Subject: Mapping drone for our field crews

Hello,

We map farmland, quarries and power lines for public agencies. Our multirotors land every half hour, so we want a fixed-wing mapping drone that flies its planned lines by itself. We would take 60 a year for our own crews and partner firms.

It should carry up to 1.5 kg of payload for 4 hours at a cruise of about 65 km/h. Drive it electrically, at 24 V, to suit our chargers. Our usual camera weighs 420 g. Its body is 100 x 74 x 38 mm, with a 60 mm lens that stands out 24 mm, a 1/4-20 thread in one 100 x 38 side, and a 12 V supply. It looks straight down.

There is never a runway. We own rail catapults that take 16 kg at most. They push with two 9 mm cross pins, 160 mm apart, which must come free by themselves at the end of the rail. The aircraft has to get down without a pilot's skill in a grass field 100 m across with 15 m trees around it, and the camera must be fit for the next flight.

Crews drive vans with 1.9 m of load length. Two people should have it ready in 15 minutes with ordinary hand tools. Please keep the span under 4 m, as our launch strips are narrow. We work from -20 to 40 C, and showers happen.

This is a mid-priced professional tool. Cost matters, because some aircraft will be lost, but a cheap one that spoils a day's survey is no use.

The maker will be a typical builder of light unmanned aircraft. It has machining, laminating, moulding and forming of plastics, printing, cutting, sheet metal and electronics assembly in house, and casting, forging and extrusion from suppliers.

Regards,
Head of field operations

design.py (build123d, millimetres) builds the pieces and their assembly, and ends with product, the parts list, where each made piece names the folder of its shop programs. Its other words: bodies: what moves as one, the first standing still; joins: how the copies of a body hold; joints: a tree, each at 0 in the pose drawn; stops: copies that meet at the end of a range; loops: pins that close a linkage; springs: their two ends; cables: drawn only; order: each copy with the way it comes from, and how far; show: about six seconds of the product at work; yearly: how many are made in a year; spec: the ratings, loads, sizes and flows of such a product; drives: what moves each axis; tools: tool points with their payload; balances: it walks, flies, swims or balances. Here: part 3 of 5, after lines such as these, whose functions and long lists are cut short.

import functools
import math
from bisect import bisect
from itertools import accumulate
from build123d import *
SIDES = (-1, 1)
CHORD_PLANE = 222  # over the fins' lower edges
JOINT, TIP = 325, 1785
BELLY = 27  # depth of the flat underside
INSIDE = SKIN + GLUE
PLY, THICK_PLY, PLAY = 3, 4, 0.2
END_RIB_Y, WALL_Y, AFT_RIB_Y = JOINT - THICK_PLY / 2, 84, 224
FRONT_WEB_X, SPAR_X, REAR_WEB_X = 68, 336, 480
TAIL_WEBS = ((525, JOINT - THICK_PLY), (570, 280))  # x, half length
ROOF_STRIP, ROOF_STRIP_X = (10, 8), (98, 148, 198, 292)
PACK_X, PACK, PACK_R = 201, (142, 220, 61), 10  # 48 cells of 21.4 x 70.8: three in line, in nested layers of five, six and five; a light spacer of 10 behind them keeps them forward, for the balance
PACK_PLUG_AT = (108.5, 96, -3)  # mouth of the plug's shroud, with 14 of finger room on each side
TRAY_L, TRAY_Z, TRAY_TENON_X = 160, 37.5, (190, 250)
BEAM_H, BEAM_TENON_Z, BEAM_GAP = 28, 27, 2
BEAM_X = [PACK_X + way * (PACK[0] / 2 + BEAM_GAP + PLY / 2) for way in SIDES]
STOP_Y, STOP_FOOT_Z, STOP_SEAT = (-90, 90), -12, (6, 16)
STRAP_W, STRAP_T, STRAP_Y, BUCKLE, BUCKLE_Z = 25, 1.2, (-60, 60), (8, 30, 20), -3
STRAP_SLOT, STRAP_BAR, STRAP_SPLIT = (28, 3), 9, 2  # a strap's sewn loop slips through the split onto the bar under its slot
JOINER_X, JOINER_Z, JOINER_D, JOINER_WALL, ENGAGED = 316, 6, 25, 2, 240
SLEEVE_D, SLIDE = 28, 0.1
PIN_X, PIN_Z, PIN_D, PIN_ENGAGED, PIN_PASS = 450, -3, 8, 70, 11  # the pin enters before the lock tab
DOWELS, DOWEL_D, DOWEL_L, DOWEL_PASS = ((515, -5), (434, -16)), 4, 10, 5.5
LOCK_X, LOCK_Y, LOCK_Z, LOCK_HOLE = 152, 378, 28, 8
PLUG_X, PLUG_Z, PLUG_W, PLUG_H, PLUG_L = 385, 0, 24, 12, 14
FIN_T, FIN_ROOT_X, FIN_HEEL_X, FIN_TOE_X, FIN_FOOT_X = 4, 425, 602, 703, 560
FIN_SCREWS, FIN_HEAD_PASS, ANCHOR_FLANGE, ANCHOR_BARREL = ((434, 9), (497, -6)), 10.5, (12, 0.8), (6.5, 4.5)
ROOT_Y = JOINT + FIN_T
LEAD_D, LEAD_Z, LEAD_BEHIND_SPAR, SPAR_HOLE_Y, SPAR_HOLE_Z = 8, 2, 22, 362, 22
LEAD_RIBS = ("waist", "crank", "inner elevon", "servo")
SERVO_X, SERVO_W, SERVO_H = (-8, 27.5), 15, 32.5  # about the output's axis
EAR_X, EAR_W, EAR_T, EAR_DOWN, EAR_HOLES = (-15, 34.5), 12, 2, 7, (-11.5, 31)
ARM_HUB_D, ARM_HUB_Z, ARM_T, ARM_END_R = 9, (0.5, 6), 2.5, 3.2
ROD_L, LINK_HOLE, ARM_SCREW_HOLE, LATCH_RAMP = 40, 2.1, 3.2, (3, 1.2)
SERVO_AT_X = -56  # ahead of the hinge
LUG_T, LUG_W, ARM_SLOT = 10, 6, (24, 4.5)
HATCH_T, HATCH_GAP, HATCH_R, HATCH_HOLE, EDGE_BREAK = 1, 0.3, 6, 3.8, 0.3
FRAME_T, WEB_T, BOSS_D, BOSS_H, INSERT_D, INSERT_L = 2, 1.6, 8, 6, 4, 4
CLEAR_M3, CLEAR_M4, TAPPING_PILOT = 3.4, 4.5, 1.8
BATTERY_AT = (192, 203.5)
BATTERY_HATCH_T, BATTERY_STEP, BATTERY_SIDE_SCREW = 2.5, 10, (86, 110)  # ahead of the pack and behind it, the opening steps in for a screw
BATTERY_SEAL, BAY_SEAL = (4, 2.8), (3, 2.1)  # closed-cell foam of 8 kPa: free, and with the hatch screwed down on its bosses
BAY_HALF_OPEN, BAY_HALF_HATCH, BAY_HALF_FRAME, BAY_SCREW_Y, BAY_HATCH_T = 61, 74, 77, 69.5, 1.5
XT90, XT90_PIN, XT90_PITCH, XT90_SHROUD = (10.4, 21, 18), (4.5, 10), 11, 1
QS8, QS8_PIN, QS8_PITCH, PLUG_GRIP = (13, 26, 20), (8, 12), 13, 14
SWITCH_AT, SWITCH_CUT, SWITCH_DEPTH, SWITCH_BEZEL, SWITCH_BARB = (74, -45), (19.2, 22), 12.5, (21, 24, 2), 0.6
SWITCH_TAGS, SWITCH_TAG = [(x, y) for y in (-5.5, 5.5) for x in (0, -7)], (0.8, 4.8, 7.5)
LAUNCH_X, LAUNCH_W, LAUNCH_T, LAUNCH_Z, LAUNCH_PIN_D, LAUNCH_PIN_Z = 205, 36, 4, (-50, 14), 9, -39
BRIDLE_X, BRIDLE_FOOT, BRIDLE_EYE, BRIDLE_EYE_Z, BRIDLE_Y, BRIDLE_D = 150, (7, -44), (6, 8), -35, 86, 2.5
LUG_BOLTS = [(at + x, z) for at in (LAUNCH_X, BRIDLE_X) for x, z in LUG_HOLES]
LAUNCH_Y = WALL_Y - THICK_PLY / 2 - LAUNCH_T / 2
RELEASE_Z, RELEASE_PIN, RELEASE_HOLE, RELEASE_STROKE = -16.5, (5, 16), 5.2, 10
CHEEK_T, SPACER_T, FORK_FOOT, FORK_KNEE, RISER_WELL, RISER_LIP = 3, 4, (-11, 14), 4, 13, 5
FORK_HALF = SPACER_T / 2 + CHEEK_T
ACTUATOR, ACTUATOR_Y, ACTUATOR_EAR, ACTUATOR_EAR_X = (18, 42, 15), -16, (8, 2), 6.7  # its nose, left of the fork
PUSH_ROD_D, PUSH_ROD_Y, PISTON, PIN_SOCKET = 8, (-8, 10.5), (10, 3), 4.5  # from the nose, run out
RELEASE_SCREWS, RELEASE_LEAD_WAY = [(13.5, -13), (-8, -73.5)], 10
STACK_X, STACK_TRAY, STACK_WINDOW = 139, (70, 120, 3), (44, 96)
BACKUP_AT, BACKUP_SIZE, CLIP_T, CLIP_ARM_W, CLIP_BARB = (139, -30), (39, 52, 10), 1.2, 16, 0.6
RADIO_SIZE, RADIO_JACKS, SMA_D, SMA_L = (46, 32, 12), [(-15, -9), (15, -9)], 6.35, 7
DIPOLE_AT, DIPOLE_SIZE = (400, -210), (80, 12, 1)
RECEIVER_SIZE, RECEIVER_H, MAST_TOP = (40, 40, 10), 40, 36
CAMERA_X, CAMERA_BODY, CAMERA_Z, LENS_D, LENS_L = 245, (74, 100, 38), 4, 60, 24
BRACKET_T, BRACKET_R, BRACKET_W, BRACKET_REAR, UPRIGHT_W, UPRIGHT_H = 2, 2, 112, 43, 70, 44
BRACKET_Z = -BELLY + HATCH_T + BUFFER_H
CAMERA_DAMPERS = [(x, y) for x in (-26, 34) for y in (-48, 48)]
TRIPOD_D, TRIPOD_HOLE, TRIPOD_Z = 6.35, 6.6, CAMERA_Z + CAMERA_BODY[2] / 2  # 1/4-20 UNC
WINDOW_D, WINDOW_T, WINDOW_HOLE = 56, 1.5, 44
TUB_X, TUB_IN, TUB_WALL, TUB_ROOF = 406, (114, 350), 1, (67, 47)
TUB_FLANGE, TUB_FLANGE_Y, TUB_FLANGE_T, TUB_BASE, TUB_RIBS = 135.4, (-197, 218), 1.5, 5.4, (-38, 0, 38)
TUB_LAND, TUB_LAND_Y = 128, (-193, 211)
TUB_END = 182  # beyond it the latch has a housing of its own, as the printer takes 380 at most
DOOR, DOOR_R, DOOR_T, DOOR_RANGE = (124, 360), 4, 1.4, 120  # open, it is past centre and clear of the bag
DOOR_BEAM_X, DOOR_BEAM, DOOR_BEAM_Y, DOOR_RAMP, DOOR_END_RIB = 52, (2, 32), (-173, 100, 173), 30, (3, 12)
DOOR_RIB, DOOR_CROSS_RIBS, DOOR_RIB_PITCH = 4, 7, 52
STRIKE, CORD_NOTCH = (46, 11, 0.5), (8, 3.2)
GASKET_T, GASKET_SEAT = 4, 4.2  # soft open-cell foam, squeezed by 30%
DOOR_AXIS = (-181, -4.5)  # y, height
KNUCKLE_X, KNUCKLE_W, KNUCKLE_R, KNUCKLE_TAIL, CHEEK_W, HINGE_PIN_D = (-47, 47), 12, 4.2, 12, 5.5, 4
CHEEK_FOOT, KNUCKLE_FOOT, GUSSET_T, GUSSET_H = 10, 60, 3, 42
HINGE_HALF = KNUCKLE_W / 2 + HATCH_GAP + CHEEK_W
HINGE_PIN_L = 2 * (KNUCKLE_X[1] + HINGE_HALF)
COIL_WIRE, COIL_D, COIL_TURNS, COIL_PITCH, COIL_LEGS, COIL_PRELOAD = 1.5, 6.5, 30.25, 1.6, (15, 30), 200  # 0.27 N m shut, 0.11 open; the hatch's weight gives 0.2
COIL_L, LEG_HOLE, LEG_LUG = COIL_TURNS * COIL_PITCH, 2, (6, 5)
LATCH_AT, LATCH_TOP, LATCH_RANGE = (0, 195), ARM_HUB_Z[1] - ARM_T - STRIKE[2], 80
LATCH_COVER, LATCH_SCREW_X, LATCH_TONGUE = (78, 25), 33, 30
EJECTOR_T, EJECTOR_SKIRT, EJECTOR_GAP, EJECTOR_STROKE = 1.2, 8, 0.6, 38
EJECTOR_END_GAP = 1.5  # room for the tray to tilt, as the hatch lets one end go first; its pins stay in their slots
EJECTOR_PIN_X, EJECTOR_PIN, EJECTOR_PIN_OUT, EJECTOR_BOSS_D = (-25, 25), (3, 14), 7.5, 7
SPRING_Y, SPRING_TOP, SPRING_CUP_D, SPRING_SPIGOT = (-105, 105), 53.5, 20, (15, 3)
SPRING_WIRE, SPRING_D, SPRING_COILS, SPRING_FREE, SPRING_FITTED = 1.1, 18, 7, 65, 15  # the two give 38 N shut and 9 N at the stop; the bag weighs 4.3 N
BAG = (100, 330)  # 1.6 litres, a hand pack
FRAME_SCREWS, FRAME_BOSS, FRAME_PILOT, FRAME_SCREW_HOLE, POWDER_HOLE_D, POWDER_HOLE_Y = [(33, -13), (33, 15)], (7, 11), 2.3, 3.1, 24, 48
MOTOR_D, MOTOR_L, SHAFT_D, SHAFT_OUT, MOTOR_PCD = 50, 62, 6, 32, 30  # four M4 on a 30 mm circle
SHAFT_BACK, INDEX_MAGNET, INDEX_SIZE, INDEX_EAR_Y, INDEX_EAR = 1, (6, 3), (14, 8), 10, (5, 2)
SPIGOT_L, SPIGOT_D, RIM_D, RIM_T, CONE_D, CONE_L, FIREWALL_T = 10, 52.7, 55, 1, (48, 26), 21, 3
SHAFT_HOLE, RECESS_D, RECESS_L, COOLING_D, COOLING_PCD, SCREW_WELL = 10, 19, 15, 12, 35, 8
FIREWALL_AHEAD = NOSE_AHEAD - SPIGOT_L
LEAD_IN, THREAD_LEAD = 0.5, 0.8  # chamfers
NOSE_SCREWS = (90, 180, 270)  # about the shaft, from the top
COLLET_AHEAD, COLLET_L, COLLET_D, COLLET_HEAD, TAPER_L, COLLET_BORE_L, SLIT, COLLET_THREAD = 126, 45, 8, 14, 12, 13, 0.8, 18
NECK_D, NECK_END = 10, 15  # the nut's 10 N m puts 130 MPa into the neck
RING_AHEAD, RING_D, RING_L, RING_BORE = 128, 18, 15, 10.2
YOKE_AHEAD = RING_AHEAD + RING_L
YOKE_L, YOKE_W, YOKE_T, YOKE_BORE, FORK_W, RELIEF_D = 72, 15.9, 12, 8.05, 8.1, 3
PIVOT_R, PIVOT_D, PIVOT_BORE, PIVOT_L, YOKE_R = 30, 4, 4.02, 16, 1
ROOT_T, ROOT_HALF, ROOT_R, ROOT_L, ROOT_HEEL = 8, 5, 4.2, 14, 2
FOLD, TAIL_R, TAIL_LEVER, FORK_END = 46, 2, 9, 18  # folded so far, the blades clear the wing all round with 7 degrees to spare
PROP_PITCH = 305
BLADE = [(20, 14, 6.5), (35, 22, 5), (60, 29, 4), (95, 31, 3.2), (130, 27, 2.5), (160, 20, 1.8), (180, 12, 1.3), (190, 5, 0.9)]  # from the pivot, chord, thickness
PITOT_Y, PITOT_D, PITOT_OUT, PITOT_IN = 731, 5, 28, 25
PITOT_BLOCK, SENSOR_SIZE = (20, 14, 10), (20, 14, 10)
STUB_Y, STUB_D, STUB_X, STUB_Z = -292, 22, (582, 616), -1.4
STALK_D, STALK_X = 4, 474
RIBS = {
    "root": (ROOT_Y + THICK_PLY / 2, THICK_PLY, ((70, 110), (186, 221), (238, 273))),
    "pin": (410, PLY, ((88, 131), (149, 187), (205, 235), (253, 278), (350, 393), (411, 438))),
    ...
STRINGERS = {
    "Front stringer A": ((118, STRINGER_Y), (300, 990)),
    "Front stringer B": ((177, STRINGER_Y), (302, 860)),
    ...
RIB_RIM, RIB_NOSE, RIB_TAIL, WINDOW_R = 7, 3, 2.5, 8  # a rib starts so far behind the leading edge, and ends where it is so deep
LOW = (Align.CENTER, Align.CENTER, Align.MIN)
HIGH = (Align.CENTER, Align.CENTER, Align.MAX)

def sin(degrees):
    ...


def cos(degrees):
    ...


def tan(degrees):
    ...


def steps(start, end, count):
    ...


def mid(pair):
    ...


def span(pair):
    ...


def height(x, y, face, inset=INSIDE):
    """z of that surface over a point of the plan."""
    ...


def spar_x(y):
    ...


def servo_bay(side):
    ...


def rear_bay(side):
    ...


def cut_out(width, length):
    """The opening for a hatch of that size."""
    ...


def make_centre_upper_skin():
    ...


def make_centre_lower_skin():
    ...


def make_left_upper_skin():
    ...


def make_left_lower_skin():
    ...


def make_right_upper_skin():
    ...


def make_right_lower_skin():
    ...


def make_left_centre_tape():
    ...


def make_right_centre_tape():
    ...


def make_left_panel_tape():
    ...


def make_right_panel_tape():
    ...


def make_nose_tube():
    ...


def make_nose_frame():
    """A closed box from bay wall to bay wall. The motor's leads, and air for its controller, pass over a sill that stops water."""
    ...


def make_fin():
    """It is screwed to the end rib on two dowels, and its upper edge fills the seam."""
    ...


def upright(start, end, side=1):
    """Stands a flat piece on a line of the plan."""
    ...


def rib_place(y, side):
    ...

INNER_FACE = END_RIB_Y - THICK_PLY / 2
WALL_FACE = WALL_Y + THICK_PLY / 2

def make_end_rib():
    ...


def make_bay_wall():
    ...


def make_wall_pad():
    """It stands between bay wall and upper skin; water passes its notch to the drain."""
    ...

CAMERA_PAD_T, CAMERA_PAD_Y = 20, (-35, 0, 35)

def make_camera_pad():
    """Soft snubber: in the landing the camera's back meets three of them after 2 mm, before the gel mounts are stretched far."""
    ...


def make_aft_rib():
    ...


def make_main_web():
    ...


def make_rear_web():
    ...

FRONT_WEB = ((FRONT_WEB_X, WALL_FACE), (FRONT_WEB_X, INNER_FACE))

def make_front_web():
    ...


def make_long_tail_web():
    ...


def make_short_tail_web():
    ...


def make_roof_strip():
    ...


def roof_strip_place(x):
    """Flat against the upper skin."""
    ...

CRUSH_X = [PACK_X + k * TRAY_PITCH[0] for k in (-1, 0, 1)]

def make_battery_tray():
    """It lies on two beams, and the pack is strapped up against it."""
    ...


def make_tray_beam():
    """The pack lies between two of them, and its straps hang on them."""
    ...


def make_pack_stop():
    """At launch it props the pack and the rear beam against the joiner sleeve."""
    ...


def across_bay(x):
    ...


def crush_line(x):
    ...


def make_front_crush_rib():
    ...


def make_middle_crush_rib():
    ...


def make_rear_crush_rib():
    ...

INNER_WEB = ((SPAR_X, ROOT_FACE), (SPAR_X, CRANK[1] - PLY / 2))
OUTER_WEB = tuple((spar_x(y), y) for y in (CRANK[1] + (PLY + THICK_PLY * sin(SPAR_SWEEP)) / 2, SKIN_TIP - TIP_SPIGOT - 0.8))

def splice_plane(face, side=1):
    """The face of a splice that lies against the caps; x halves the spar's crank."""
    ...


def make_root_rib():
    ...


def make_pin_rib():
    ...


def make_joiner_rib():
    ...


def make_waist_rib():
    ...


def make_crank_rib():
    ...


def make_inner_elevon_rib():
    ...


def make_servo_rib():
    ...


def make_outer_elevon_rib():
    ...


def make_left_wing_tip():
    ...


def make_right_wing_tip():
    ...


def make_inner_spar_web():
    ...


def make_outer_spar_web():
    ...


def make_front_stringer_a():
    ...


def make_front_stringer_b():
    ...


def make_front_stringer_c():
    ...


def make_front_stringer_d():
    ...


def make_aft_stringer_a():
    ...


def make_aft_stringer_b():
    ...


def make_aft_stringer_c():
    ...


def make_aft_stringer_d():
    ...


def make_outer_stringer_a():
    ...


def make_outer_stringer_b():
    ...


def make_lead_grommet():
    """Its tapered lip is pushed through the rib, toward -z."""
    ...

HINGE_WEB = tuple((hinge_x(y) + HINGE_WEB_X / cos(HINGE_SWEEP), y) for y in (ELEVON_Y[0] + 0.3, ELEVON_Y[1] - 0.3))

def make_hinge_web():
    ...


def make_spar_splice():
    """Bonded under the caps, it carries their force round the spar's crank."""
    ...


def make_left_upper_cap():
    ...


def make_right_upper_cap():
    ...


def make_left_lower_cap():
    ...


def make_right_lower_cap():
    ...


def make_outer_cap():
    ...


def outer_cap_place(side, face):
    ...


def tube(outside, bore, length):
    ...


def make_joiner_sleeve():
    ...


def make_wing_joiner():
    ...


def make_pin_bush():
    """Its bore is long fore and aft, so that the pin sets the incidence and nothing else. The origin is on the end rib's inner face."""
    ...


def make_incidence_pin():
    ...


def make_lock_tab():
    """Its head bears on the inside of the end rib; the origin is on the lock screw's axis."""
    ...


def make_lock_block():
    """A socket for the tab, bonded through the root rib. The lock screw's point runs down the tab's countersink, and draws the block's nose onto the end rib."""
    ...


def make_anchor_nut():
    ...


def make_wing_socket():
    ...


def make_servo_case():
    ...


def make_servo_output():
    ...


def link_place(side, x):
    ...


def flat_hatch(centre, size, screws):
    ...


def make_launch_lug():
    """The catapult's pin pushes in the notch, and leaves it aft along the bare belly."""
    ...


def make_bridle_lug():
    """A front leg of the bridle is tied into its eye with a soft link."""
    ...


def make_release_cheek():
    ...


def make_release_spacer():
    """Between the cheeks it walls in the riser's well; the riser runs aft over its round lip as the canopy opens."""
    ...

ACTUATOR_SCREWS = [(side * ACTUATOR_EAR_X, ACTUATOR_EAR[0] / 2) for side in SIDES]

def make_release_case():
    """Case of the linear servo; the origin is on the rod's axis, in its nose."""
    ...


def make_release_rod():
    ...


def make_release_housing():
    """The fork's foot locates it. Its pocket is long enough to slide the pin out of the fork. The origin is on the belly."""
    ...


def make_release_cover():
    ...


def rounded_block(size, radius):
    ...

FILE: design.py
def make_battery_strap():
    """One layer of webbing passes under the pack. A sewn loop at each end stays on its beam, and the cam buckle lies in the open pocket ahead of the pack."""
    with BuildPart() as strap:
        for mode, over in ((Mode.ADD, STRAP_T), (Mode.SUBTRACT, 0)):
            with BuildSketch(Plane.XZ) as sling:
                with Locations((0, STRAP_BAR / 2 - BEAM_H)):
                    Rectangle(PACK[0] + 2 * over, PACK[2] + STRAP_BAR / 2 - BEAM_H + over, align=(Align.CENTER, Align.MAX))
                fillet(sling.vertices().group_by(Axis.Y)[0], PACK_R + over)
                with Locations(*[(x - PACK_X, STRAP_BAR / 2 - BEAM_H) for x in BEAM_X]):
                    Rectangle(PLY + 2 * over, STRAP_BAR + 2 * over)
            extrude(amount=STRAP_W / 2, both=True, mode=mode)
        with Locations((-PACK[0] / 2, 0, BUCKLE_Z - TRAY_Z)):
            Box(*BUCKLE, align=(Align.MAX, Align.CENTER, Align.CENTER))
    return strap.part


def make_backup_battery():
    return rounded_block(BACKUP_SIZE, 2)


def make_backup_clip():
    """Two barbed arms and two end stops; the origin is under the battery."""
    half, top = BACKUP_SIZE[0] / 2 + PLAY, BACKUP_SIZE[2] + PLAY / 2
    with BuildPart() as clip:
        Box(2 * (half + CLIP_T), BACKUP_SIZE[1] + 2 * (PLAY + CLIP_T), CLIP_T, align=HIGH)
        with BuildSketch(Plane.XZ):
            Polygon((half, 0), (half + CLIP_T, 0), (half + CLIP_T, top + 2), (half + PLAY, top + 2), (half - PLAY - CLIP_BARB, top + 0.4), (half - PLAY - CLIP_BARB, top), (half, top), align=None)
            mirror(about=Plane.YZ)
        extrude(amount=CLIP_ARM_W / 2, both=True)
        with GridLocations(0, BACKUP_SIZE[1] + 2 * PLAY + CLIP_T, 1, 2):
            Box(CLIP_ARM_W, CLIP_T, BACKUP_SIZE[2] / 2, align=LOW)
    return clip.part


def make_main_switch():
    """It snaps into its panel, whose face is z = 0."""
    end = SWITCH_CUT[0] / 2 - PLAY
    with BuildPart() as switch:
        Box(*SWITCH_BEZEL, align=LOW)
        Box(SWITCH_CUT[0] - PLAY, SWITCH_CUT[1] - PLAY, SWITCH_DEPTH, align=HIGH)
        with Locations(*[(x, y, -SWITCH_DEPTH) for x, y in SWITCH_TAGS]):
            Box(*SWITCH_TAG, align=HIGH)
        with BuildSketch(Plane.XZ):
            Polygon((end, -HATCH_T), (end, -SWITCH_DEPTH + 4), (end + PLAY + SWITCH_BARB, -HATCH_T - 0.4), (end + PLAY + SWITCH_BARB, -HATCH_T), align=None)
            mirror(about=Plane.YZ)
        extrude(amount=5, both=True)
        with BuildSketch(Plane.XZ):  # rocker
            Polygon((-8.3, 0), (8.3, 0), (8.3, 5), (0, 2.5), (-8.3, 2.5), align=None)
        extrude(amount=SWITCH_CUT[1] / 2 - 1, both=True)
    return switch.part


def make_arming_socket():
    with BuildPart() as socket:
        Box(*QS8, align=LOW)
        with GridLocations(0, QS8_PITCH, 1, 2):
            Cylinder(QS8_PIN[0] / 2, QS8_PIN[1] + 1, align=LOW, mode=Mode.SUBTRACT)
    return socket.part


def make_arming_plug():
    with BuildPart() as plug:
        Box(QS8[0] - 2 * PLAY, QS8[1] - 2 * PLAY, PLUG_GRIP, align=HIGH)
        fillet(plug.edges().filter_by(Axis.X).group_by(Axis.Z)[0], 2)
        with GridLocations(0, QS8_PITCH, 1, 2):
            Cylinder(QS8_PIN[0] / 2, QS8_PIN[1], align=LOW)
    return plug.part


def make_battery_plug():
    """The male half, in the bay wall; its pins stand back in a shroud."""
    with BuildPart() as plug:
        Box(*XT90, align=LOW)
        Box(XT90[0] - 2 * XT90_SHROUD, XT90[1] - 2 * XT90_SHROUD, XT90_PIN[1] + 1, align=LOW, mode=Mode.SUBTRACT)
        with Locations((0, 0, 1)), GridLocations(0, XT90_PITCH, 1, 2):
            Cylinder(XT90_PIN[0] / 2, XT90_PIN[1], align=LOW)
    return plug.part


def make_battery_socket():
    """The female half, on the pack's lead; its live contacts are sunk in its nose."""
    with BuildPart() as socket:
        Box(*XT90[:2], PLUG_GRIP, align=HIGH)
        fillet(socket.edges().filter_by(Axis.X).group_by(Axis.Z)[0], 2)
        Box(XT90[0] - 2 * XT90_SHROUD - PLAY, XT90[1] - 2 * XT90_SHROUD - PLAY, XT90_PIN[1] + 1 - PLAY, align=LOW)
        with GridLocations(0, XT90_PITCH, 1, 2):
            Cylinder(XT90_PIN[0] / 2, XT90_PIN[1] + 1, align=LOW, mode=Mode.SUBTRACT)
    return socket.part


def make_radio_modem():
    with BuildPart() as modem:
        Box(*RADIO_SIZE, align=LOW)
        with Locations(*RADIO_JACKS):
            Cylinder(SMA_D / 2, RADIO_SIZE[2] + SMA_L, align=LOW)  # SMA, 1/4-36
    return modem.part


def make_strip_antenna():
    return rounded_block(DIPOLE_SIZE, 2)


def make_tail_antenna():
    with BuildPart() as stub:
        Cylinder(STUB_D / 2, span(STUB_X), align=LOW)
        fillet(stub.edges().filter_by(GeomType.CIRCLE), (STUB_D - STALK_D) / 2 - 0.5)
        Cylinder(STALK_D / 2, STUB_X[0] - STALK_X, align=HIGH)
    return stub.part


def make_satellite_receiver():
    with BuildPart() as receiver:
        with BuildSketch():
            RectangleRounded(*RECEIVER_SIZE[:2], 5)
        extrude(amount=RECEIVER_SIZE[2] - 4)
        Box(25, 25, RECEIVER_SIZE[2], align=LOW)  # patch antenna
    return receiver.part


def make_pitot_probe():
    """Two hoses leave its block; the origin is on the leading edge."""
    with BuildPart() as probe:
        with BuildSketch(Plane.YZ.offset(-PITOT_OUT)):
            Circle(PITOT_D / 2)
        extrude(amount=PITOT_OUT + PITOT_IN)
        chamfer(probe.edges().sort_by(Axis.X)[0], 1)
        with Locations((PITOT_IN + PITOT_BLOCK[0] / 2, 0)):
            Box(*PITOT_BLOCK)
        with BuildSketch(Plane.YZ.offset(-PITOT_OUT)):
            Circle(0.8)
        extrude(amount=PITOT_OUT, mode=Mode.SUBTRACT)
    return probe.part


def make_airspeed_sensor():
    """It is reached through the slot beside it in the root rib."""
    return rounded_block(SENSOR_SIZE, 2)


def make_camera():
    with BuildPart() as camera:
        Box(*CAMERA_BODY, align=LOW)
        fillet(camera.edges().filter_by(Axis.Z), 5)
        Cylinder(LENS_D / 2, LENS_L, align=HIGH)
        with Locations((0, 0, -LENS_L)):
            Cylinder(LENS_D / 3, 2, align=LOW, mode=Mode.SUBTRACT)
        with Locations(Plane.YZ.offset(-CAMERA_BODY[0] / 2)), Locations((0, TRIPOD_Z - CAMERA_Z)):
            Cylinder(TRIPOD_D / 2, 7, align=LOW, mode=Mode.SUBTRACT)
    return camera.part


def make_camera_bracket():
    """The origin is on the lens's axis, in the underside."""
    front = -CAMERA_BODY[0] / 2 - BRACKET_T
    with BuildPart() as bracket:
        with BuildSketch(Plane.XZ) as section:
            Polygon((front, 0), (0, 0), (0, BRACKET_T), (front + BRACKET_T, BRACKET_T), (front + BRACKET_T, UPRIGHT_H), (front, UPRIGHT_H), align=None)
            fillet(section.vertices().sort_by_distance((front + BRACKET_T, BRACKET_T, 0))[0], BRACKET_R)
            fillet(section.vertices().sort_by_distance((front, 0, 0))[0], BRACKET_R + BRACKET_T)
        extrude(amount=UPRIGHT_W / 2, both=True)
        base = (front + BRACKET_T + BRACKET_R + 2, BRACKET_REAR)
        with BuildSketch():
            with Locations((mid(base), 0)):
                RectangleRounded(span(base), BRACKET_W, 5)
        extrude(amount=BRACKET_T)
        with BuildSketch():
            Circle(LENS_D / 2 + 1)
            with Locations(*CAMERA_DAMPERS):
                Circle(CLEAR_M4 / 2)
        extrude(amount=BRACKET_T, mode=Mode.SUBTRACT)
        with Locations(Plane.YZ.offset(front)), Locations((0, TRIPOD_Z - BRACKET_Z)):
            Cylinder(TRIPOD_HOLE / 2, BRACKET_T, align=LOW, mode=Mode.SUBTRACT)
    return bracket.part


def make_camera_screw():
    with BuildPart() as screw:
        Cylinder(6, 3, align=LOW)
        Cylinder(TRIPOD_D / 2, 8, align=HIGH)
        with Locations((0, 0, 3)):
            Box(12, 1.6, 1.5, align=HIGH, mode=Mode.SUBTRACT)
    return screw.part


def make_camera_window():
    with BuildPart() as window:
        Cylinder(WINDOW_D / 2, WINDOW_T, align=LOW)
    return window.part


# ================================================================ Parachute bay; the origin is the middle of the bay, on the belly


def roof(x):
    """The height of the bay's sloping roof, inside."""
    return mid(TUB_ROOF) - TUB_WALL + x * span(TUB_ROOF) / TUB_IN[0]


def under_roof(half, drop, floor=None, depth=None):
    """A side view: from so far under the roof, down to a level floor or by a depth."""
    top = [(x, roof(x) - drop) for x in (half, -half)]
    with BuildSketch(Plane.XZ) as view:
        Polygon(*top, *[(x, z - depth if depth else floor) for x, z in top[::-1]], align=None)
    return view.sketch


LATCH_MID = (LATCH_AT[0] + mid(EAR_X), LATCH_AT[1])
LATCH_SCREWS = [(LATCH_MID[0] + way * LATCH_SCREW_X, LATCH_MID[1]) for way in SIDES]
EJECTOR_PINS = [(x, roof(x) - EJECTOR_GAP - EJECTOR_T - EJECTOR_BOSS_D / 2 + PLAY) for x in EJECTOR_PIN_X]
EJECTOR_END = TUB_IN[1] / 2 - EJECTOR_END_GAP

SPRING_FOOT = SPRING_TOP - SPRING_FITTED
TUB_LEG = (-COIL_L / 2, DOOR_AXIS[0] - COIL_D / 2)  # x, y
DOOR_LEG = (COIL_L / 2, DOOR_AXIS[1] - COIL_D / 2)  # x, height


def bay_rim(land_t, keep):
    """A land that fills the opening in the skin, and a flange that is bonded behind it; one side of TUB_END."""
    with BuildPart() as rim:
        with BuildSketch(Plane.XY.offset(INSIDE)):
            with Locations((0, mid(TUB_FLANGE_Y))):
                RectangleRounded(TUB_FLANGE, span(TUB_FLANGE_Y), HATCH_R)
        extrude(amount=TUB_FLANGE_T)
        with BuildSketch():
            with Locations((0, mid(TUB_LAND_Y))):
                RectangleRounded(TUB_LAND, span(TUB_LAND_Y), HATCH_R)
        extrude(amount=land_t)
        split(bisect_by=Plane.XZ.offset(-TUB_END), keep=keep)
    return rim.part


def spring_seats():
    """Level seats under the roof, each with a spigot."""
    above = under_roof(SPRING_D, -TUB_WALL / 2 - SPRING_D, depth=SPRING_D)
    with BuildPart() as seats:
        with Locations(*[(0, y, SPRING_TOP) for y in SPRING_Y]):
            Cylinder(SPRING_D / 2 + PLAY, SPRING_FITTED, align=LOW)
            Cylinder(SPRING_SPIGOT[0] / 2, SPRING_SPIGOT[1], align=HIGH)
        extrude(above, amount=TUB_IN[1] / 2, both=True, mode=Mode.SUBTRACT)
    return seats.part


def make_parachute_tub():
    half, end, seats = TUB_IN[0] / 2, TUB_IN[1] / 2, spring_seats()
    rim, outside, inside = bay_rim(TUB_BASE, Keep.TOP), under_roof(half + TUB_WALL, -TUB_WALL, INSIDE), under_roof(half, 0, -1)
    with BuildPart() as tub:
        add(rim)
        extrude(outside, amount=end + TUB_WALL, both=True)
        for x in TUB_RIBS:  # bonded to the upper skin
            with BuildSketch(Plane.YZ.offset(x)):
                with BuildLine():
                    top = Spline(*[(y, BELLY + height(TUB_X + x + FRAME_T / 2, y, 1)) for y in steps(-end, end, 8)])
                    Polyline(top @ 1, (end, roof(x)), (-end, roof(x)), top @ 0)
                make_face()
            extrude(amount=FRAME_T / 2, both=True)
        extrude(inside, amount=end, both=True, mode=Mode.SUBTRACT)
        with BuildSketch():  # rebate for gasket and hatch
            RectangleRounded(DOOR[0] + 3 * HATCH_GAP, DOOR[1] + 3 * HATCH_GAP, DOOR_R)
        extrude(amount=GASKET_SEAT, mode=Mode.SUBTRACT)
        add(seats)
        with BuildSketch(Plane.XZ):  # the ends of these slots stop the ejector
            with Locations(*[(x, z - EJECTOR_STROKE / 2) for x, z in EJECTOR_PINS]):
                SlotOverall(EJECTOR_STROKE + EJECTOR_PIN[0], EJECTOR_PIN[0] + 2 * HATCH_GAP, rotation=90)
        extrude(amount=end + TUB_WALL, both=True, mode=Mode.SUBTRACT)
        with Locations(TUB_LEG):  # for the fixed leg of the hatch's spring
            Cylinder(LEG_LUG[0] / 2, COIL_LEGS[0] + DOOR_AXIS[1], align=LOW)
            Hole(LEG_HOLE / 2)
        for x in (at + way * (HINGE_HALF - CHEEK_W / 2) for at in KNUCKLE_X for way in SIDES):
            with BuildSketch(Plane.YZ.offset(x)):
                Polygon((DOOR_AXIS[0] - CHEEK_FOOT, 0), (DOOR_AXIS[0] - 2, DOOR_AXIS[1] - 2), DOOR_AXIS, (DOOR_AXIS[0], 0), align=None)
                with Locations(DOOR_AXIS):
                    Circle(KNUCKLE_R)
                    Circle((HINGE_PIN_D + PLAY) / 2, mode=Mode.SUBTRACT)
            extrude(amount=CHEEK_W / 2, both=True)
            with BuildSketch(Plane.YZ.offset(x)):  # gussets take the hinge's stop into the wall
                wall = -end - TUB_WALL / 2
                Polygon((TUB_LAND_Y[0], TUB_BASE), (wall, TUB_BASE), (wall, GUSSET_H), (wall - GUSSET_T, GUSSET_H), align=None)
            extrude(amount=GUSSET_T / 2, both=True)
    return tub.part


def make_latch_housing():
    """Its tongue is bonded to the tub's end wall."""
    rim, ear_seat, wall = bay_rim(INSIDE + TUB_FLANGE_T, Keep.BOTTOM), LATCH_TOP + EAR_DOWN + EAR_T, TUB_IN[1] / 2 + TUB_WALL
    with BuildPart() as housing:
        add(rim)
        with Locations((*LATCH_MID, INSIDE)):
            Box(span(EAR_X) + 2 * FRAME_T, SERVO_W + 2 * FRAME_T, ear_seat + LUG_T - INSIDE, align=LOW)
        with Locations((LATCH_AT[0], wall, TUB_BASE)):
            Box(LATCH_TONGUE, LATCH_AT[1] - wall, ear_seat + LUG_T - TUB_BASE, align=(Align.CENTER, Align.MIN, Align.MIN))
        with Locations(*[(x, y, INSIDE) for x, y in LATCH_SCREWS]):
            Cylinder(BOSS_D / 2, BOSS_H, align=LOW)
        with BuildSketch():
            with Locations(LATCH_MID):
                add(cut_out(*LATCH_COVER))
                Rectangle(LATCH_COVER[0] + 2 * HATCH_GAP, LATCH_COVER[1], align=(Align.CENTER, Align.MAX))  # the cover's recess runs out toward the tub
        extrude(amount=HATCH_T, mode=Mode.SUBTRACT)
        with Locations((*LATCH_MID, 0)):
            Box(span(EAR_X) + 1, SERVO_W + 1, ear_seat, align=LOW, mode=Mode.SUBTRACT)
            Box(span(SERVO_X) + 0.6, SERVO_W + 1, 2 * ear_seat, align=LOW, mode=Mode.SUBTRACT)
        with Locations(*[(LATCH_AT[0] + x, LATCH_AT[1]) for x in EAR_HOLES]):
            Cylinder(TAPPING_PILOT / 2, 2 * ear_seat, align=LOW, mode=Mode.SUBTRACT)
        with Locations(*LATCH_SCREWS):
            Cylinder(INSERT_D / 2, 2 * BOSS_H, align=LOW, mode=Mode.SUBTRACT)
    return housing.part


def make_parachute_hatch():
    """Two beams flank the bag and hold the hatch flat on its gasket."""
    (y, z), (start, knee, end), top = DOOR_AXIS, DOOR_BEAM_Y, DOOR_T + DOOR_BEAM[1]
    tail = [Vector(y, z) + Vector(-along, -z).rotate(Axis.Z, DOOR_RANGE) for along in (1, KNUCKLE_TAIL)]
    with BuildPart() as hatch:
        with BuildSketch():
            RectangleRounded(*DOOR, DOOR_R)
            with Locations(*[(-DOOR[0] / 2, y) for y in (-BRIDLE_Y, 0, BRIDLE_Y)]):  # the front legs and the rear riser leave here
                SlotOverall(2 * CORD_NOTCH[0], CORD_NOTCH[1], mode=Mode.SUBTRACT)
        extrude(amount=DOOR_T)
        with Locations((LATCH_AT[0], (DOOR[1] - STRIKE[1]) / 2)):  # the latch arm bears on this pad, clear of the belly
            Box(*STRIKE, align=HIGH)
        with BuildSketch(Plane.YZ.offset(LATCH_AT[0])):  # lead-in, which adds to the arm's own ramp
            with Locations((DOOR[1] / 2, -STRIKE[2])):
                Polygon((-LATCH_RAMP[0], 0), (0, 0), (0, LATCH_RAMP[1]), align=None)
        extrude(amount=STRIKE[0] / 2, both=True, mode=Mode.SUBTRACT)
        for side in SIDES:
            with BuildSketch(Plane.YZ.offset(side * DOOR_BEAM_X)):
                Polygon((start, DOOR_T), (end, DOOR_T), (end, DOOR_T + DOOR_END_RIB[1]), (knee, top), (start + (DOOR_BEAM[1] - DOOR_RIB) / tan(DOOR_RAMP), top), (start, DOOR_T + DOOR_RIB), align=None)
            extrude(amount=DOOR_BEAM[0] / 2, both=True)
        with Locations((0, 0, DOOR_T)):
            with GridLocations(0, DOOR_RIB_PITCH, 1, DOOR_CROSS_RIBS):
                Box(2 * DOOR_BEAM_X, WEB_T, DOOR_RIB, align=LOW)
            with Locations((0, end - DOOR_END_RIB[0] / 2)):  # it takes the latch's force to the beams
                Box(2 * DOOR_BEAM_X, *DOOR_END_RIB, align=LOW)
        with BuildSketch(Plane.XZ.offset(-y - COIL_LEGS[1] + 1)):  # eye for the spring's moving leg
            with Locations((DOOR_LEG[0], 0)):
                Rectangle(LEG_LUG[0], -DOOR_LEG[1], align=(Align.CENTER, Align.MAX))
            with Locations(DOOR_LEG):
                Circle(LEG_LUG[0] / 2)
                with Locations((0, (LEG_HOLE - COIL_WIRE) / 2)):
                    Circle(LEG_HOLE / 2, mode=Mode.SUBTRACT)
        extrude(amount=LEG_LUG[1])
        for x in KNUCKLE_X:
            with BuildSketch(Plane.YZ.offset(x)):  # the tail meets the tub when the hatch is open
                Polygon(*tail, (y + KNUCKLE_FOOT, 0), (y + 1.5, 0), (y + 1.5, z), align=None)
                with Locations(DOOR_AXIS):
                    Circle(KNUCKLE_R)
                    Circle((HINGE_PIN_D + HATCH_GAP) / 2, mode=Mode.SUBTRACT)
            extrude(amount=KNUCKLE_W / 2, both=True)
    return hatch.part


def make_hinge_pin():
    return tube(HINGE_PIN_D, 0, HINGE_PIN_L)


def make_hatch_gasket():
    with BuildPart() as gasket:
        with BuildSketch():
            RectangleRounded(*DOOR, DOOR_R)
            Rectangle(TUB_IN[0] + 2 * PLAY, TUB_IN[1] + 2 * PLAY, mode=Mode.SUBTRACT)
        extrude(amount=GASKET_T)
    return gasket.part


def make_latch_cover():
    outline = flat_hatch(LATCH_MID, LATCH_COVER, LATCH_SCREWS)
    with BuildPart() as cover:
        extrude(outline, amount=HATCH_T)
        with Locations(LATCH_AT):
            Hole(ARM_HUB_D / 2 + 0.5)
    return cover.part


def make_hatch_spring():
    with BuildPart() as spring:
        with BuildSketch(Plane.YZ):
            Circle((COIL_D + COIL_WIRE) / 2)
            Circle((COIL_D - COIL_WIRE) / 2, mode=Mode.SUBTRACT)
        extrude(amount=(COIL_L + COIL_WIRE) / 2, both=True)
        for place, length in zip((Pos(-COIL_L / 2, -COIL_D / 2), Pos(COIL_L / 2, 0, -COIL_D / 2) * Rot(-90, 0, 0)), COIL_LEGS):
            with Locations(place):
                Cylinder(COIL_WIRE / 2 - 0.01, length, align=LOW)
    return spring.part


def make_ejector():
    """A tray that two springs drive down the tub, to throw the bag out into the airflow."""
    half, depth = TUB_IN[0] / 2 - EJECTOR_GAP, EJECTOR_T + EJECTOR_SKIRT
    outside, inside = under_roof(half, EJECTOR_GAP, depth=depth), under_roof(half - EJECTOR_T, EJECTOR_GAP + EJECTOR_T, depth=depth)
    above = under_roof(half, EJECTOR_GAP - depth, depth=depth)
    with BuildPart() as ejector:
        extrude(outside, amount=EJECTOR_END, both=True)
        extrude(inside, amount=EJECTOR_END - EJECTOR_T, both=True, mode=Mode.SUBTRACT)
        with Locations(*[(0, y, SPRING_FOOT) for y in SPRING_Y]):
            with Locations((0, 0, -EJECTOR_T)):
                Cylinder(SPRING_CUP_D / 2 + EJECTOR_T, SPRING_FITTED + depth, align=LOW)
            Cylinder(SPRING_CUP_D / 2, SPRING_FITTED + depth, align=LOW, mode=Mode.SUBTRACT)
        with Locations(*[Pos(x, side * EJECTOR_END, z) * Rot(90 * side, 0, 0) for x, z in EJECTOR_PINS for side in SIDES]):
            Cylinder(EJECTOR_BOSS_D / 2, EJECTOR_PIN[1] - EJECTOR_PIN_OUT + EJECTOR_T, align=LOW)
            Cylinder((EJECTOR_PIN[0] + SLIDE) / 2, EJECTOR_PIN[1] - EJECTOR_PIN_OUT, align=LOW, mode=Mode.SUBTRACT)
        extrude(above, amount=EJECTOR_END, both=True, mode=Mode.SUBTRACT)
    return ejector.part


def make_ejector_spring():
    with BuildPart() as spring:
        Cylinder(SPRING_D / 2, SPRING_FITTED, align=LOW)
        Hole(SPRING_D / 2 - SPRING_WIRE)
    return spring.part


def make_parachute():
    """The canopy in its bag, between the hatch's ribs and the ejector."""
    room = under_roof(BAG[0] / 2, EJECTOR_GAP + EJECTOR_T, DOOR_T + DOOR_RIB)
    with BuildPart() as bag:
        extrude(room, amount=BAG[1] / 2, both=True)
        fillet(bag.edges().filter_by(Axis.Z), WINDOW_R)
        with Locations(*[(0, y, SPRING_FOOT - EJECTOR_T) for y in SPRING_Y]):
            Cylinder(SPRING_CUP_D / 2 + 2 * EJECTOR_T, TUB_ROOF[0], align=LOW, mode=Mode.SUBTRACT)
    return bag.part


# ================================================================ Motor and propeller; z points forward along the shaft


def turned(*profile):
    """A half section from radii and lengths, to revolve about z."""
    with BuildSketch(Plane.XZ) as section:
        Polygon(*profile, align=None)
    return section.sketch


def make_motor_stator():
    """Fixed case and wound stator of the outrunner; the origin is on its mounting face."""
    radius, bore = MOTOR_D / 2, SHAFT_D / 2 + 0.02
    case = turned((bore, 0), (bore, -7), (radius - 1, -7), (radius - 1, 4 - MOTOR_L), (8, 4 - MOTOR_L), (8, 11 - MOTOR_L), (20, 11 - MOTOR_L), (20, -15), (bore, -15), (bore, -MOTOR_L), (radius, -MOTOR_L), (radius, 0))
    with BuildPart() as stator:
        revolve(case, Axis.Z)
        with PolarLocations(MOTOR_PCD / 2, 4):
            Cylinder(4 / 2, 6.5, align=HIGH, mode=Mode.SUBTRACT)  # M4
        with PolarLocations(COOLING_PCD / 2, 4, 45):  # the air passes between the windings
            Cylinder(COOLING_D / 2, MOTOR_L, align=HIGH, mode=Mode.SUBTRACT)
        with Locations((0, 0, -MOTOR_L)), GridLocations(0, 2 * INDEX_EAR_Y, 1, 2):
            Cylinder(2 / 2, 4, align=LOW, mode=Mode.SUBTRACT)  # M2
    return stator.part


def make_index_sensor():
    """It reads a magnet on the shaft's rear end, so that the controller parks the blades level before the aircraft comes down on its back."""
    with BuildPart() as sensor:
        Cylinder(INDEX_SIZE[0] / 2, INDEX_SIZE[1], align=LOW)
        with BuildSketch():
            SlotCenterToCenter(2 * INDEX_EAR_Y, INDEX_EAR[0], rotation=90)
            with GridLocations(0, 2 * INDEX_EAR_Y, 1, 2):
                Circle(1.2, mode=Mode.SUBTRACT)
        extrude(amount=INDEX_EAR[1])
        Cylinder(INDEX_MAGNET[0] / 2 + 1, SHAFT_BACK + INDEX_MAGNET[1] + 1, align=LOW, mode=Mode.SUBTRACT)
    return sensor.part


def make_motor_rotor():
    radius = MOTOR_D / 2 - 1.5
    bell = turned((0, SHAFT_OUT), (0, -MOTOR_L - SHAFT_BACK), (SHAFT_D / 2, -MOTOR_L - SHAFT_BACK), (SHAFT_D / 2, -14.9), (6, -14.9), (6, -11), (20.4, -11), (20.4, 10 - MOTOR_L), (radius, 10 - MOTOR_L),
                  (radius, -8), (6, -8), (6, -7.1), (SHAFT_D / 2, -7.1), (SHAFT_D / 2, SHAFT_OUT))
    with BuildPart() as rotor:
        revolve(bell, Axis.Z)
        with Locations((0, 0, -8)), PolarLocations(14, 4, 45):
            Cylinder(COOLING_D / 2, 3, align=HIGH, mode=Mode.SUBTRACT)
    return rotor.part


FIREWALL_L = SPIGOT_L + RIM_T + CONE_L


def make_firewall():
    """The black cone that closes the nose tube and carries the motor."""
    cone_z = SPIGOT_L + RIM_T
    section = turned((SHAFT_HOLE / 2, 0), (SPIGOT_D / 2 - LEAD_IN, 0), (SPIGOT_D / 2, LEAD_IN), (SPIGOT_D / 2, SPIGOT_L), (RIM_D / 2, SPIGOT_L), (RIM_D / 2, cone_z), (CONE_D[0] / 2, cone_z),
                     (CONE_D[1] / 2, FIREWALL_L), (RECESS_D / 2, FIREWALL_L), (RECESS_D / 2, FIREWALL_L - RECESS_L), (SHAFT_HOLE / 2, FIREWALL_L - RECESS_L))
    with BuildPart() as firewall:
        revolve(section, Axis.Z)
        with Locations((0, 0, FIREWALL_L)):
            with PolarLocations(MOTOR_PCD / 2, 4):
                CounterBoreHole(CLEAR_M4 / 2, SCREW_WELL / 2, FIREWALL_L - FIREWALL_T)
            with PolarLocations(COOLING_PCD / 2, 4, 45):
                Hole(COOLING_D / 2)
        with BuildSketch(Plane.XY.offset(cone_z)):  # wells and holes run out of the cone as flutes
            for circle, start, width in ((MOTOR_PCD, 0, SCREW_WELL), (COOLING_PCD, 45, COOLING_D)):
                with PolarLocations(circle / 2, 4, start):
                    Rectangle(RIM_D / 2, width, align=(Align.MIN, Align.CENTER))
        extrude(amount=CONE_L, mode=Mode.SUBTRACT)
        for angle in NOSE_SCREWS:
            with Locations(Rot(0, 0, angle) * Pos(MOTOR_PCD / 2, 0, SPIGOT_L / 2) * Rot(0, 90, 0)):
                Cylinder(3 / 2, SPIGOT_D, align=LOW, mode=Mode.SUBTRACT)  # M3
    return firewall.part


def make_collet():
    section = turned((SHAFT_D / 2, 0), (COLLET_HEAD / 2, 0), (NECK_D / 2, TAPER_L), (NECK_D / 2, NECK_END), (COLLET_D / 2, NECK_END + (NECK_D - COLLET_D) / 2),
                     (COLLET_D / 2, COLLET_L - THREAD_LEAD), (COLLET_D / 2 - THREAD_LEAD, COLLET_L), (0, COLLET_L), (0, COLLET_BORE_L + SHAFT_D / 2 * tan(31)), (SHAFT_D / 2, COLLET_BORE_L))
    with BuildPart() as collet:
        revolve(section, Axis.Z)
        Box(2 * COLLET_HEAD, SLIT, TAPER_L, align=LOW, mode=Mode.SUBTRACT)
    return collet.part


TAPER = (COLLET_HEAD - NECK_D) / TAPER_L
RING_MOUTH = COLLET_HEAD - TAPER * (RING_AHEAD - COLLET_AHEAD)


def make_taper_ring():
    section = turned((RING_MOUTH / 2, 0), (RING_D / 2, 0), (RING_D / 2, RING_L), (RING_BORE / 2, RING_L), (RING_BORE / 2, (RING_MOUTH - RING_BORE) / TAPER))
    with BuildPart() as ring:
        revolve(section, Axis.Z)
    return ring.part


def make_propeller_yoke():
    """Each fork's floor stops its blade: under the root when open, under the root's tail when folded."""
    with BuildPart() as yoke:
        with BuildSketch():
            RectangleRounded(YOKE_W, YOKE_L, YOKE_R)
        extrude(amount=YOKE_T)
        Hole(YOKE_BORE / 2)
        with BuildSketch():
            for side in SIDES:
                with Locations((0, side * (FORK_END + 10))):
                    Rectangle(FORK_W, 20)
                with Locations((0, side * FORK_END)), GridLocations(FORK_W - RELIEF_D, 0, 2, 1):
                    Circle(RELIEF_D / 2)
        extrude(amount=2 * ROOT_HALF, mode=Mode.SUBTRACT)
        with Locations(*[Pos(0, side * PIVOT_R, ROOT_HALF) * Rot(0, 90, 0) for side in SIDES]):
            Hole(PIVOT_BORE / 2)
    return yoke.part


def blade_section(along, chord, thickness, angle):
    """The trailing edge stays on one line, so that the blade folds close to the nose."""
    middle = Vector(along, 3 - chord / 2 * sin(angle) if along > ROOT_L else 0, 0)
    plane = Plane(middle, x_dir=(0, -sin(angle), cos(angle)), z_dir=(1, 0, 0))
    points = [plane.from_local_coords((chord / 2 * cos(a), thickness / 2 * sin(a) * (1 + 0.3 * cos(a)), 0)) for a in steps(0, 360, 12)[:-1]]
    return Wire([Edge.make_spline(points, periodic=True, parameters=steps(0, 1, 12))])


def make_propeller_blade():
    """About its pivot: x along the blade, y aft, z the way it moves."""
    sections = [blade_section(ROOT_L - 5, 7.2, 6.5, 40)]
    sections += [blade_section(along, chord, thickness, math.degrees(math.atan2(PROP_PITCH, 2 * math.pi * (PIVOT_R + along)))) for along, chord, thickness in BLADE]
    aerofoil = Solid.make_loft(sections)
    with BuildPart() as blade:
        with BuildSketch():
            Circle(ROOT_R)
            with Locations(Vector(-TAIL_LEVER, TAIL_R - ROOT_HALF).rotate(Axis.Z, -FOLD)):
                Circle(TAIL_R)
            make_hull()
            Polygon((0, -ROOT_R), (ROOT_HEEL, -ROOT_HALF), (ROOT_L - 5, -ROOT_HALF), (ROOT_L, -ROOT_R), (ROOT_L, ROOT_R), (ROOT_L - 5, ROOT_HALF), (ROOT_HEEL, ROOT_HALF), (0, ROOT_R), align=None)
            Circle((PIVOT_D + 0.06) / 2, mode=Mode.SUBTRACT)
        extrude(amount=ROOT_T / 2, both=True)
        add(aerofoil)
    return blade.part


def make_blade_screw():
    """Shoulder screw; the origin is on the shoulder's end."""
    with BuildPart() as screw:
        Cylinder(PIVOT_D / 2, PIVOT_L, align=LOW)
        Cylinder(3 / 2, 5, align=HIGH)
        with Locations((0, 0, PIVOT_L)):
            Cylinder(7 / 2, 3, align=LOW)
        with BuildSketch(Plane.XY.offset(PIVOT_L + 3)):
            RegularPolygon(1, 6, major_radius=False)
        extrude(amount=-1.5, mode=Mode.SUBTRACT)
    return screw.part


# ================================================================ Standard parts


def socket_screw(d, length, head_d, head_h, key, dome):
    with BuildPart() as screw:
        Cylinder(head_d / 2, head_h, align=LOW)
        fillet(screw.edges().sort_by(Axis.Z)[-1], head_h * (0.8 if dome else 0.1))
        Cylinder(d / 2, length, align=HIGH)
        with BuildSketch(Plane.XY.offset(head_h)):
            RegularPolygon(key / 2, 6, major_radius=False)
        extrude(amount=-0.55 * head_h, mode=Mode.SUBTRACT)
    return screw.part


def button_screw(length):
    """ISO 7380, M3."""
    return socket_screw(3, length, 5.7, 1.65, 2, True)


def cap_screw(d, length):
    """ISO 4762."""
    return socket_screw(d, length, {2: 3.8, 4: 7}[d], d, {2: 1.5, 4: 3}[d], False)


def tapping_screw(d, length):
    point = 0.8 * d
    with BuildPart() as screw:
        Cylinder(0.95 * d, 0.83 * d, align=LOW)
        fillet(screw.edges().sort_by(Axis.Z)[-1], d / 3)
        Cylinder(d / 2, length - point, align=HIGH)
        with Locations((0, 0, point - length)):
            Cone(d / 10, d / 2, point, align=HIGH)
    return screw.part


def nut(d, across, thickness, collar=0):
    with BuildPart() as piece:
        with BuildSketch():
            RegularPolygon(across / 2, 6, major_radius=False)
        extrude(amount=thickness)
        if collar:
            Cylinder(0.47 * across, collar, align=LOW)
        Hole(d / 2)
    return piece.part


def washer(bore, outside, thickness):
    with BuildPart() as piece:
        Cylinder(outside / 2, thickness, align=LOW)
        Hole(bore / 2)
    return piece.part


def heat_set_insert(d, outside, length):
    with BuildPart() as insert:
        Cylinder(outside / 2, length, align=HIGH)
        Hole(d / 2)
    return insert.part


# ================================================================ Places

WING = Pos(0, 0, CHORD_PLANE)
UNDERSIDE = WING * Pos(0, 0, -BELLY)
TUB = UNDERSIDE * Pos(TUB_X, 0)
FLIP = Rot(180, 0, 0)
LATCH = TUB * Pos(*LATCH_AT, LATCH_TOP) * FLIP
PIVOT_AHEAD = YOKE_AHEAD + ROOT_HALF
LINK_ENDS = (SERVO_AT_X, 0)
ACCESS_BAYS = [WING * bay(side) for bay in (servo_bay, rear_bay) for side in SIDES]
BAY_FACE = UNDERSIDE * Pos(0, 0, HATCH_T - BAY_HATCH_T)
RELEASE = UNDERSIDE * Pos(JOINER_X, 0)
ACTUATOR_NOSE = WING * Pos(JOINER_X, ACTUATOR_Y, RELEASE_Z)
MOTOR_BACK = FIREWALL_AHEAD - MOTOR_L
PACKS = [WING * Pos(PACK_X, side * BATTERY_AT[1], TRAY_Z) for side in SIDES]


def on_shaft(ahead):
    return WING * Pos(-ahead, 0, 0) * Rot(0, -90, 0)


def outward(x, y, z, side):
    """At a point of that side, with z pointing to the wing tip."""
    return WING * Pos(x, side * y, z) * Rot(-90 * side, 0, 0)


def pivot(side):
    return WING * Plane((-PIVOT_AHEAD, side * PIVOT_R, 0), x_dir=(0, side, 0), z_dir=(0, 0, -side)).location


def from_below(place, points, z=0):
    """Screws and inserts that go in upward."""
    return [place * Pos(x, y, z) * FLIP for x, y in points]


def pack_plug_place(side):
    """Through the bay wall, with its mouth in the open pocket ahead of the pack."""
    return outward(*PACK_PLUG_AT, side) * FLIP


def lead_way(name):
    """Where the servo lead passes a rib of the right panel."""
    y = RIBS[name][0]
    return spar_x(y) + LEAD_BEHIND_SPAR, y, LEAD_Z


def pair(piece, place):
    """A left and a right copy."""
    return [place(side) * piece for side in SIDES]


def ribs(piece, y):
    return pair(piece, lambda side: WING * rib_place(y, side))


def webs(piece, line):
    return pair(piece, lambda side: WING * upright(*line, side))


def copies(piece, places):
    return [place * piece for place in places]


if __name__ == "__main__":
    m3x6, m3x8, insert, tapping = button_screw(6), button_screw(8), heat_set_insert(3, INSERT_D, INSERT_L), tapping_screw(2.2, 9.5)
    servo_case, servo_output = make_servo_case(), make_servo_output()
    m3_lock_nut, m4_lock_nut = nut(3, 5.5, 2.4, 4), nut(4, 7, 3.2, 5)
    links = [WING * link_place(side, x) for side in SIDES for x in LINK_ENDS]
    lug_bolts = [(x, z, side) for side in SIDES for x, z in LUG_BOLTS]
    fin_screws = [(x, z, side) for side in SIDES for x, z in FIN_SCREWS]
    stack, camera_bracket, index = WING * Pos(STACK_X, 0), WING * Pos(CAMERA_X, 0, BRACKET_Z), on_shaft(MOTOR_BACK) * Rot(0, 180, 0)
    bay_seat, battery_face = UNDERSIDE * Pos(0, 0, HATCH_T + BAY_SEAL[1]), HATCH_T - BATTERY_HATCH_T
    assembly = Compound(children=[
        WING * make_centre_upper_skin(),  # Centre upper skin-1
        WING * make_centre_lower_skin(),  # Centre lower skin-1
        WING * make_left_upper_skin(),  # Left upper skin-1
        WING * make_left_lower_skin(),  # Left lower skin-1
        WING * make_right_upper_skin(),  # Right upper skin-1
        WING * make_right_lower_skin(),  # Right lower skin-1
        WING * make_left_centre_tape(),  # Left centre tape-1
        WING * make_right_centre_tape(),  # Right centre tape-1
        WING * make_left_panel_tape(),  # Left panel tape-1
        WING * make_right_panel_tape(),  # Right panel tape-1
        WING * make_nose_tube(),  # Nose tube-1
        *ribs(make_fin(), JOINT + FIN_T / 2),  # Fin
        *copies(washer(4.3, 9, 0.8), [outward(x, ROOT_Y, z, side) for x, z, side in fin_screws]),  # Fin washer
        *copies(socket_screw(4, 16, 7.6, 2.2, 2.5, True), [outward(x, ROOT_Y + 0.8, z, side) for x, z, side in fin_screws]),  # Fin screw
        *copies(make_anchor_nut(), [outward(x, INNER_FACE, z, side) * FLIP for x, z, side in fin_screws]),  # Anchor nut
        WING * upright((SPAR_X, 0), (SPAR_X, 1)) * make_main_web(),  # Main web-1
        WING * upright((REAR_WEB_X, 0), (REAR_WEB_X, 1)) * make_rear_web(),  # Rear web-1
        *webs(make_front_web(), FRONT_WEB),  # Front web
        *ribs(make_bay_wall(), WALL_Y),  # Bay wall
        *ribs(make_aft_rib(), AFT_RIB_Y),  # Aft rib
        *ribs(make_end_rib(), END_RIB_Y),  # End rib
        *copies(make_battery_tray(), [pack * Pos(0, 0, PLY / 2) for pack in PACKS]),  # Battery tray
        *copies(make_tray_beam(), [WING * upright(*across_bay(x), side) for side in SIDES for x in BEAM_X]),  # Tray beam
        *copies(make_pack_stop(), [WING * rib_place(BATTERY_AT[1] + y, side) for side in SIDES for y in STOP_Y]),  # Pack stop
        *webs(make_front_crush_rib(), crush_line(CRUSH_X[0])),  # Front crush rib
        *webs(make_middle_crush_rib(), crush_line(CRUSH_X[1])),  # Middle crush rib
        *webs(make_rear_crush_rib(), crush_line(CRUSH_X[2])),  # Rear crush rib
        *copies(make_roof_strip(), [WING * roof_strip_place(x) for x in ROOF_STRIP_X]),  # Roof strip
        *ribs(make_wall_pad(), WALL_Y),  # Wall pad
        *copies(make_camera_pad(), [WING * rib_place(y, 1) for y in CAMERA_PAD_Y]),  # Camera pad
        WING * upright((TAIL_WEBS[0][0], 0), (TAIL_WEBS[0][0], 1)) * make_long_tail_web(),  # Long tail web-1
        WING * upright((TAIL_WEBS[1][0], 0), (TAIL_WEBS[1][0], 1)) * make_short_tail_web(),  # Short tail web-1
        WING * make_nose_frame(),  # Nose frame-1
        *copies(tapping_screw(2.9, 13), [outward(x, WALL_FACE, z, side) for side in SIDES for x, z in FRAME_SCREWS]),  # Frame screw
        outward(JOINER_X, -JOINT, JOINER_Z, 1) * make_joiner_sleeve(),  # Joiner sleeve-1
        *pair(make_pin_bush(), lambda side: outward(PIN_X, INNER_FACE, PIN_Z, side)),  # Pin bush
        *copies(tube(DOWEL_D, 0, DOWEL_L), [outward(x, INNER_FACE, z, side) for side in SIDES for x, z in DOWELS]),  # Fin dowel
        *pair(make_lock_tab(), lambda side: WING * Pos(LOCK_X, side * LOCK_Y, LOCK_Z) * Rot(0, 0, 90 - 90 * side)),  # Lock tab
        *pair(make_wing_socket(), lambda side: outward(PLUG_X, INNER_FACE, PLUG_Z, side)),  # Wing socket
        *pair(make_launch_lug(), lambda side: WING * Pos(LAUNCH_X, 0) * rib_place(LAUNCH_Y, side)),  # Launch lug
        *pair(make_bridle_lug(), lambda side: WING * Pos(BRIDLE_X, 0) * rib_place(LAUNCH_Y, side)),  # Bridle lug
        *pair(make_release_cheek(), lambda side: WING * Pos(JOINER_X, 0) * rib_place(FORK_HALF - CHEEK_T / 2, side)),  # Release cheek
        WING * Pos(JOINER_X, 0) * rib_place(0, 1) * make_release_spacer(),  # Release spacer-1
        RELEASE * make_release_housing(),  # Release housing-1

        ACTUATOR_NOSE * make_release_case(),  # Release case-1
        ACTUATOR_NOSE * make_release_rod(),  # Release rod-1
        ACTUATOR_NOSE * Pos(0, PUSH_ROD_Y[1] - PIN_SOCKET) * Rot(-90, 0, 0) * tube(RELEASE_PIN[0], 0, RELEASE_PIN[1]),  # Release pin-1
        *copies(tapping, from_below(ACTUATOR_NOSE, ACTUATOR_SCREWS, -ACTUATOR[2] / 2)),  # Release case screw
        RELEASE * make_release_cover(),  # Release cover-1
        *copies(insert, from_below(RELEASE, RELEASE_SCREWS, HATCH_T)),  # Release insert
        *copies(m3x6, from_below(RELEASE, RELEASE_SCREWS)),  # Release cover screw
        *copies(washer(4.3, 9, 0.8), [outward(x, WALL_FACE, z, side) for x, z, side in lug_bolts]),  # Lug washer
        *copies(cap_screw(4, 16), [outward(x, WALL_FACE + 0.8, z, side) for x, z, side in lug_bolts]),  # Lug screw
        *copies(m4_lock_nut, [outward(x, LAUNCH_Y - LAUNCH_T / 2, z, side) * FLIP for x, z, side in lug_bolts]),  # Lug nut
        *pair(make_battery_socket(), pack_plug_place),  # Battery socket
        *pair(make_battery_plug(), pack_plug_place),  # Battery plug
        *ribs(make_root_rib(), RIBS["root"][0]),  # Root rib
        *ribs(make_pin_rib(), RIBS["pin"][0]),  # Pin rib
        *ribs(make_joiner_rib(), RIBS["joiner"][0]),  # Joiner rib
        *ribs(make_waist_rib(), RIBS["waist"][0]),  # Waist rib
        *ribs(make_crank_rib(), RIBS["crank"][0]),  # Crank rib
        *ribs(make_inner_elevon_rib(), RIBS["inner elevon"][0]),  # Inner elevon rib
        *ribs(make_servo_rib(), RIBS["servo"][0]),  # Servo rib
        *ribs(make_outer_elevon_rib(), RIBS["outer elevon"][0]),  # Outer elevon rib
        *copies(make_lead_grommet(), [outward(*lead_way(name), side) for side in SIDES for name in LEAD_RIBS]),  # Lead grommet
        WING * make_left_wing_tip(),  # Left wing tip-1
        WING * make_right_wing_tip(),  # Right wing tip-1
        *webs(make_inner_spar_web(), INNER_WEB),  # Inner spar web
        *webs(make_outer_spar_web(), OUTER_WEB),  # Outer spar web
        *webs(make_hinge_web(), HINGE_WEB),  # Hinge web
        *webs(make_front_stringer_a(), STRINGERS["Front stringer A"]),  # Front stringer A
        *webs(make_front_stringer_b(), STRINGERS["Front stringer B"]),  # Front stringer B
        *webs(make_front_stringer_c(), STRINGERS["Front stringer C"]),  # Front stringer C
        *webs(make_front_stringer_d(), STRINGERS["Front stringer D"]),  # Front stringer D
        *webs(make_aft_stringer_a(), STRINGERS["Aft stringer A"]),  # Aft stringer A
        *webs(make_aft_stringer_b(), STRINGERS["Aft stringer B"]),  # Aft stringer B
        *webs(make_aft_stringer_c(), STRINGERS["Aft stringer C"]),  # Aft stringer C
        *webs(make_aft_stringer_d(), STRINGERS["Aft stringer D"]),  # Aft stringer D
        *webs(make_outer_stringer_a(), STRINGERS["Outer stringer A"]),  # Outer stringer A
        *webs(make_outer_stringer_b(), STRINGERS["Outer stringer B"]),  # Outer stringer B
        *copies(make_spar_splice(), [WING * splice_plane(face, side).location for side in SIDES for face in (1, -1)]),  # Spar splice
        WING * Pos(SPAR_X, 0) * make_left_upper_cap(),  # Left upper cap-1
        WING * Pos(SPAR_X, 0) * make_left_lower_cap(),  # Left lower cap-1
        WING * Pos(SPAR_X, 0) * make_right_upper_cap(),  # Right upper cap-1
        WING * Pos(SPAR_X, 0) * make_right_lower_cap(),  # Right lower cap-1
        *copies(make_outer_cap(), [WING * outer_cap_place(side, face) for side in SIDES for face in (1, -1)]),  # Outer cap
        *pair(make_wing_joiner(), lambda side: outward(JOINER_X, JOINT - ENGAGED, JOINER_Z, side)),  # Wing joiner
        *pair(make_incidence_pin(), lambda side: outward(PIN_X, JOINT - PIN_ENGAGED, PIN_Z, side)),  # Incidence pin
        *pair(make_lock_block(), lambda side: WING * Pos(LOCK_X, side * LOCK_Y, LOCK_Z) * Rot(0, 0, 90 - 90 * side)),  # Lock block
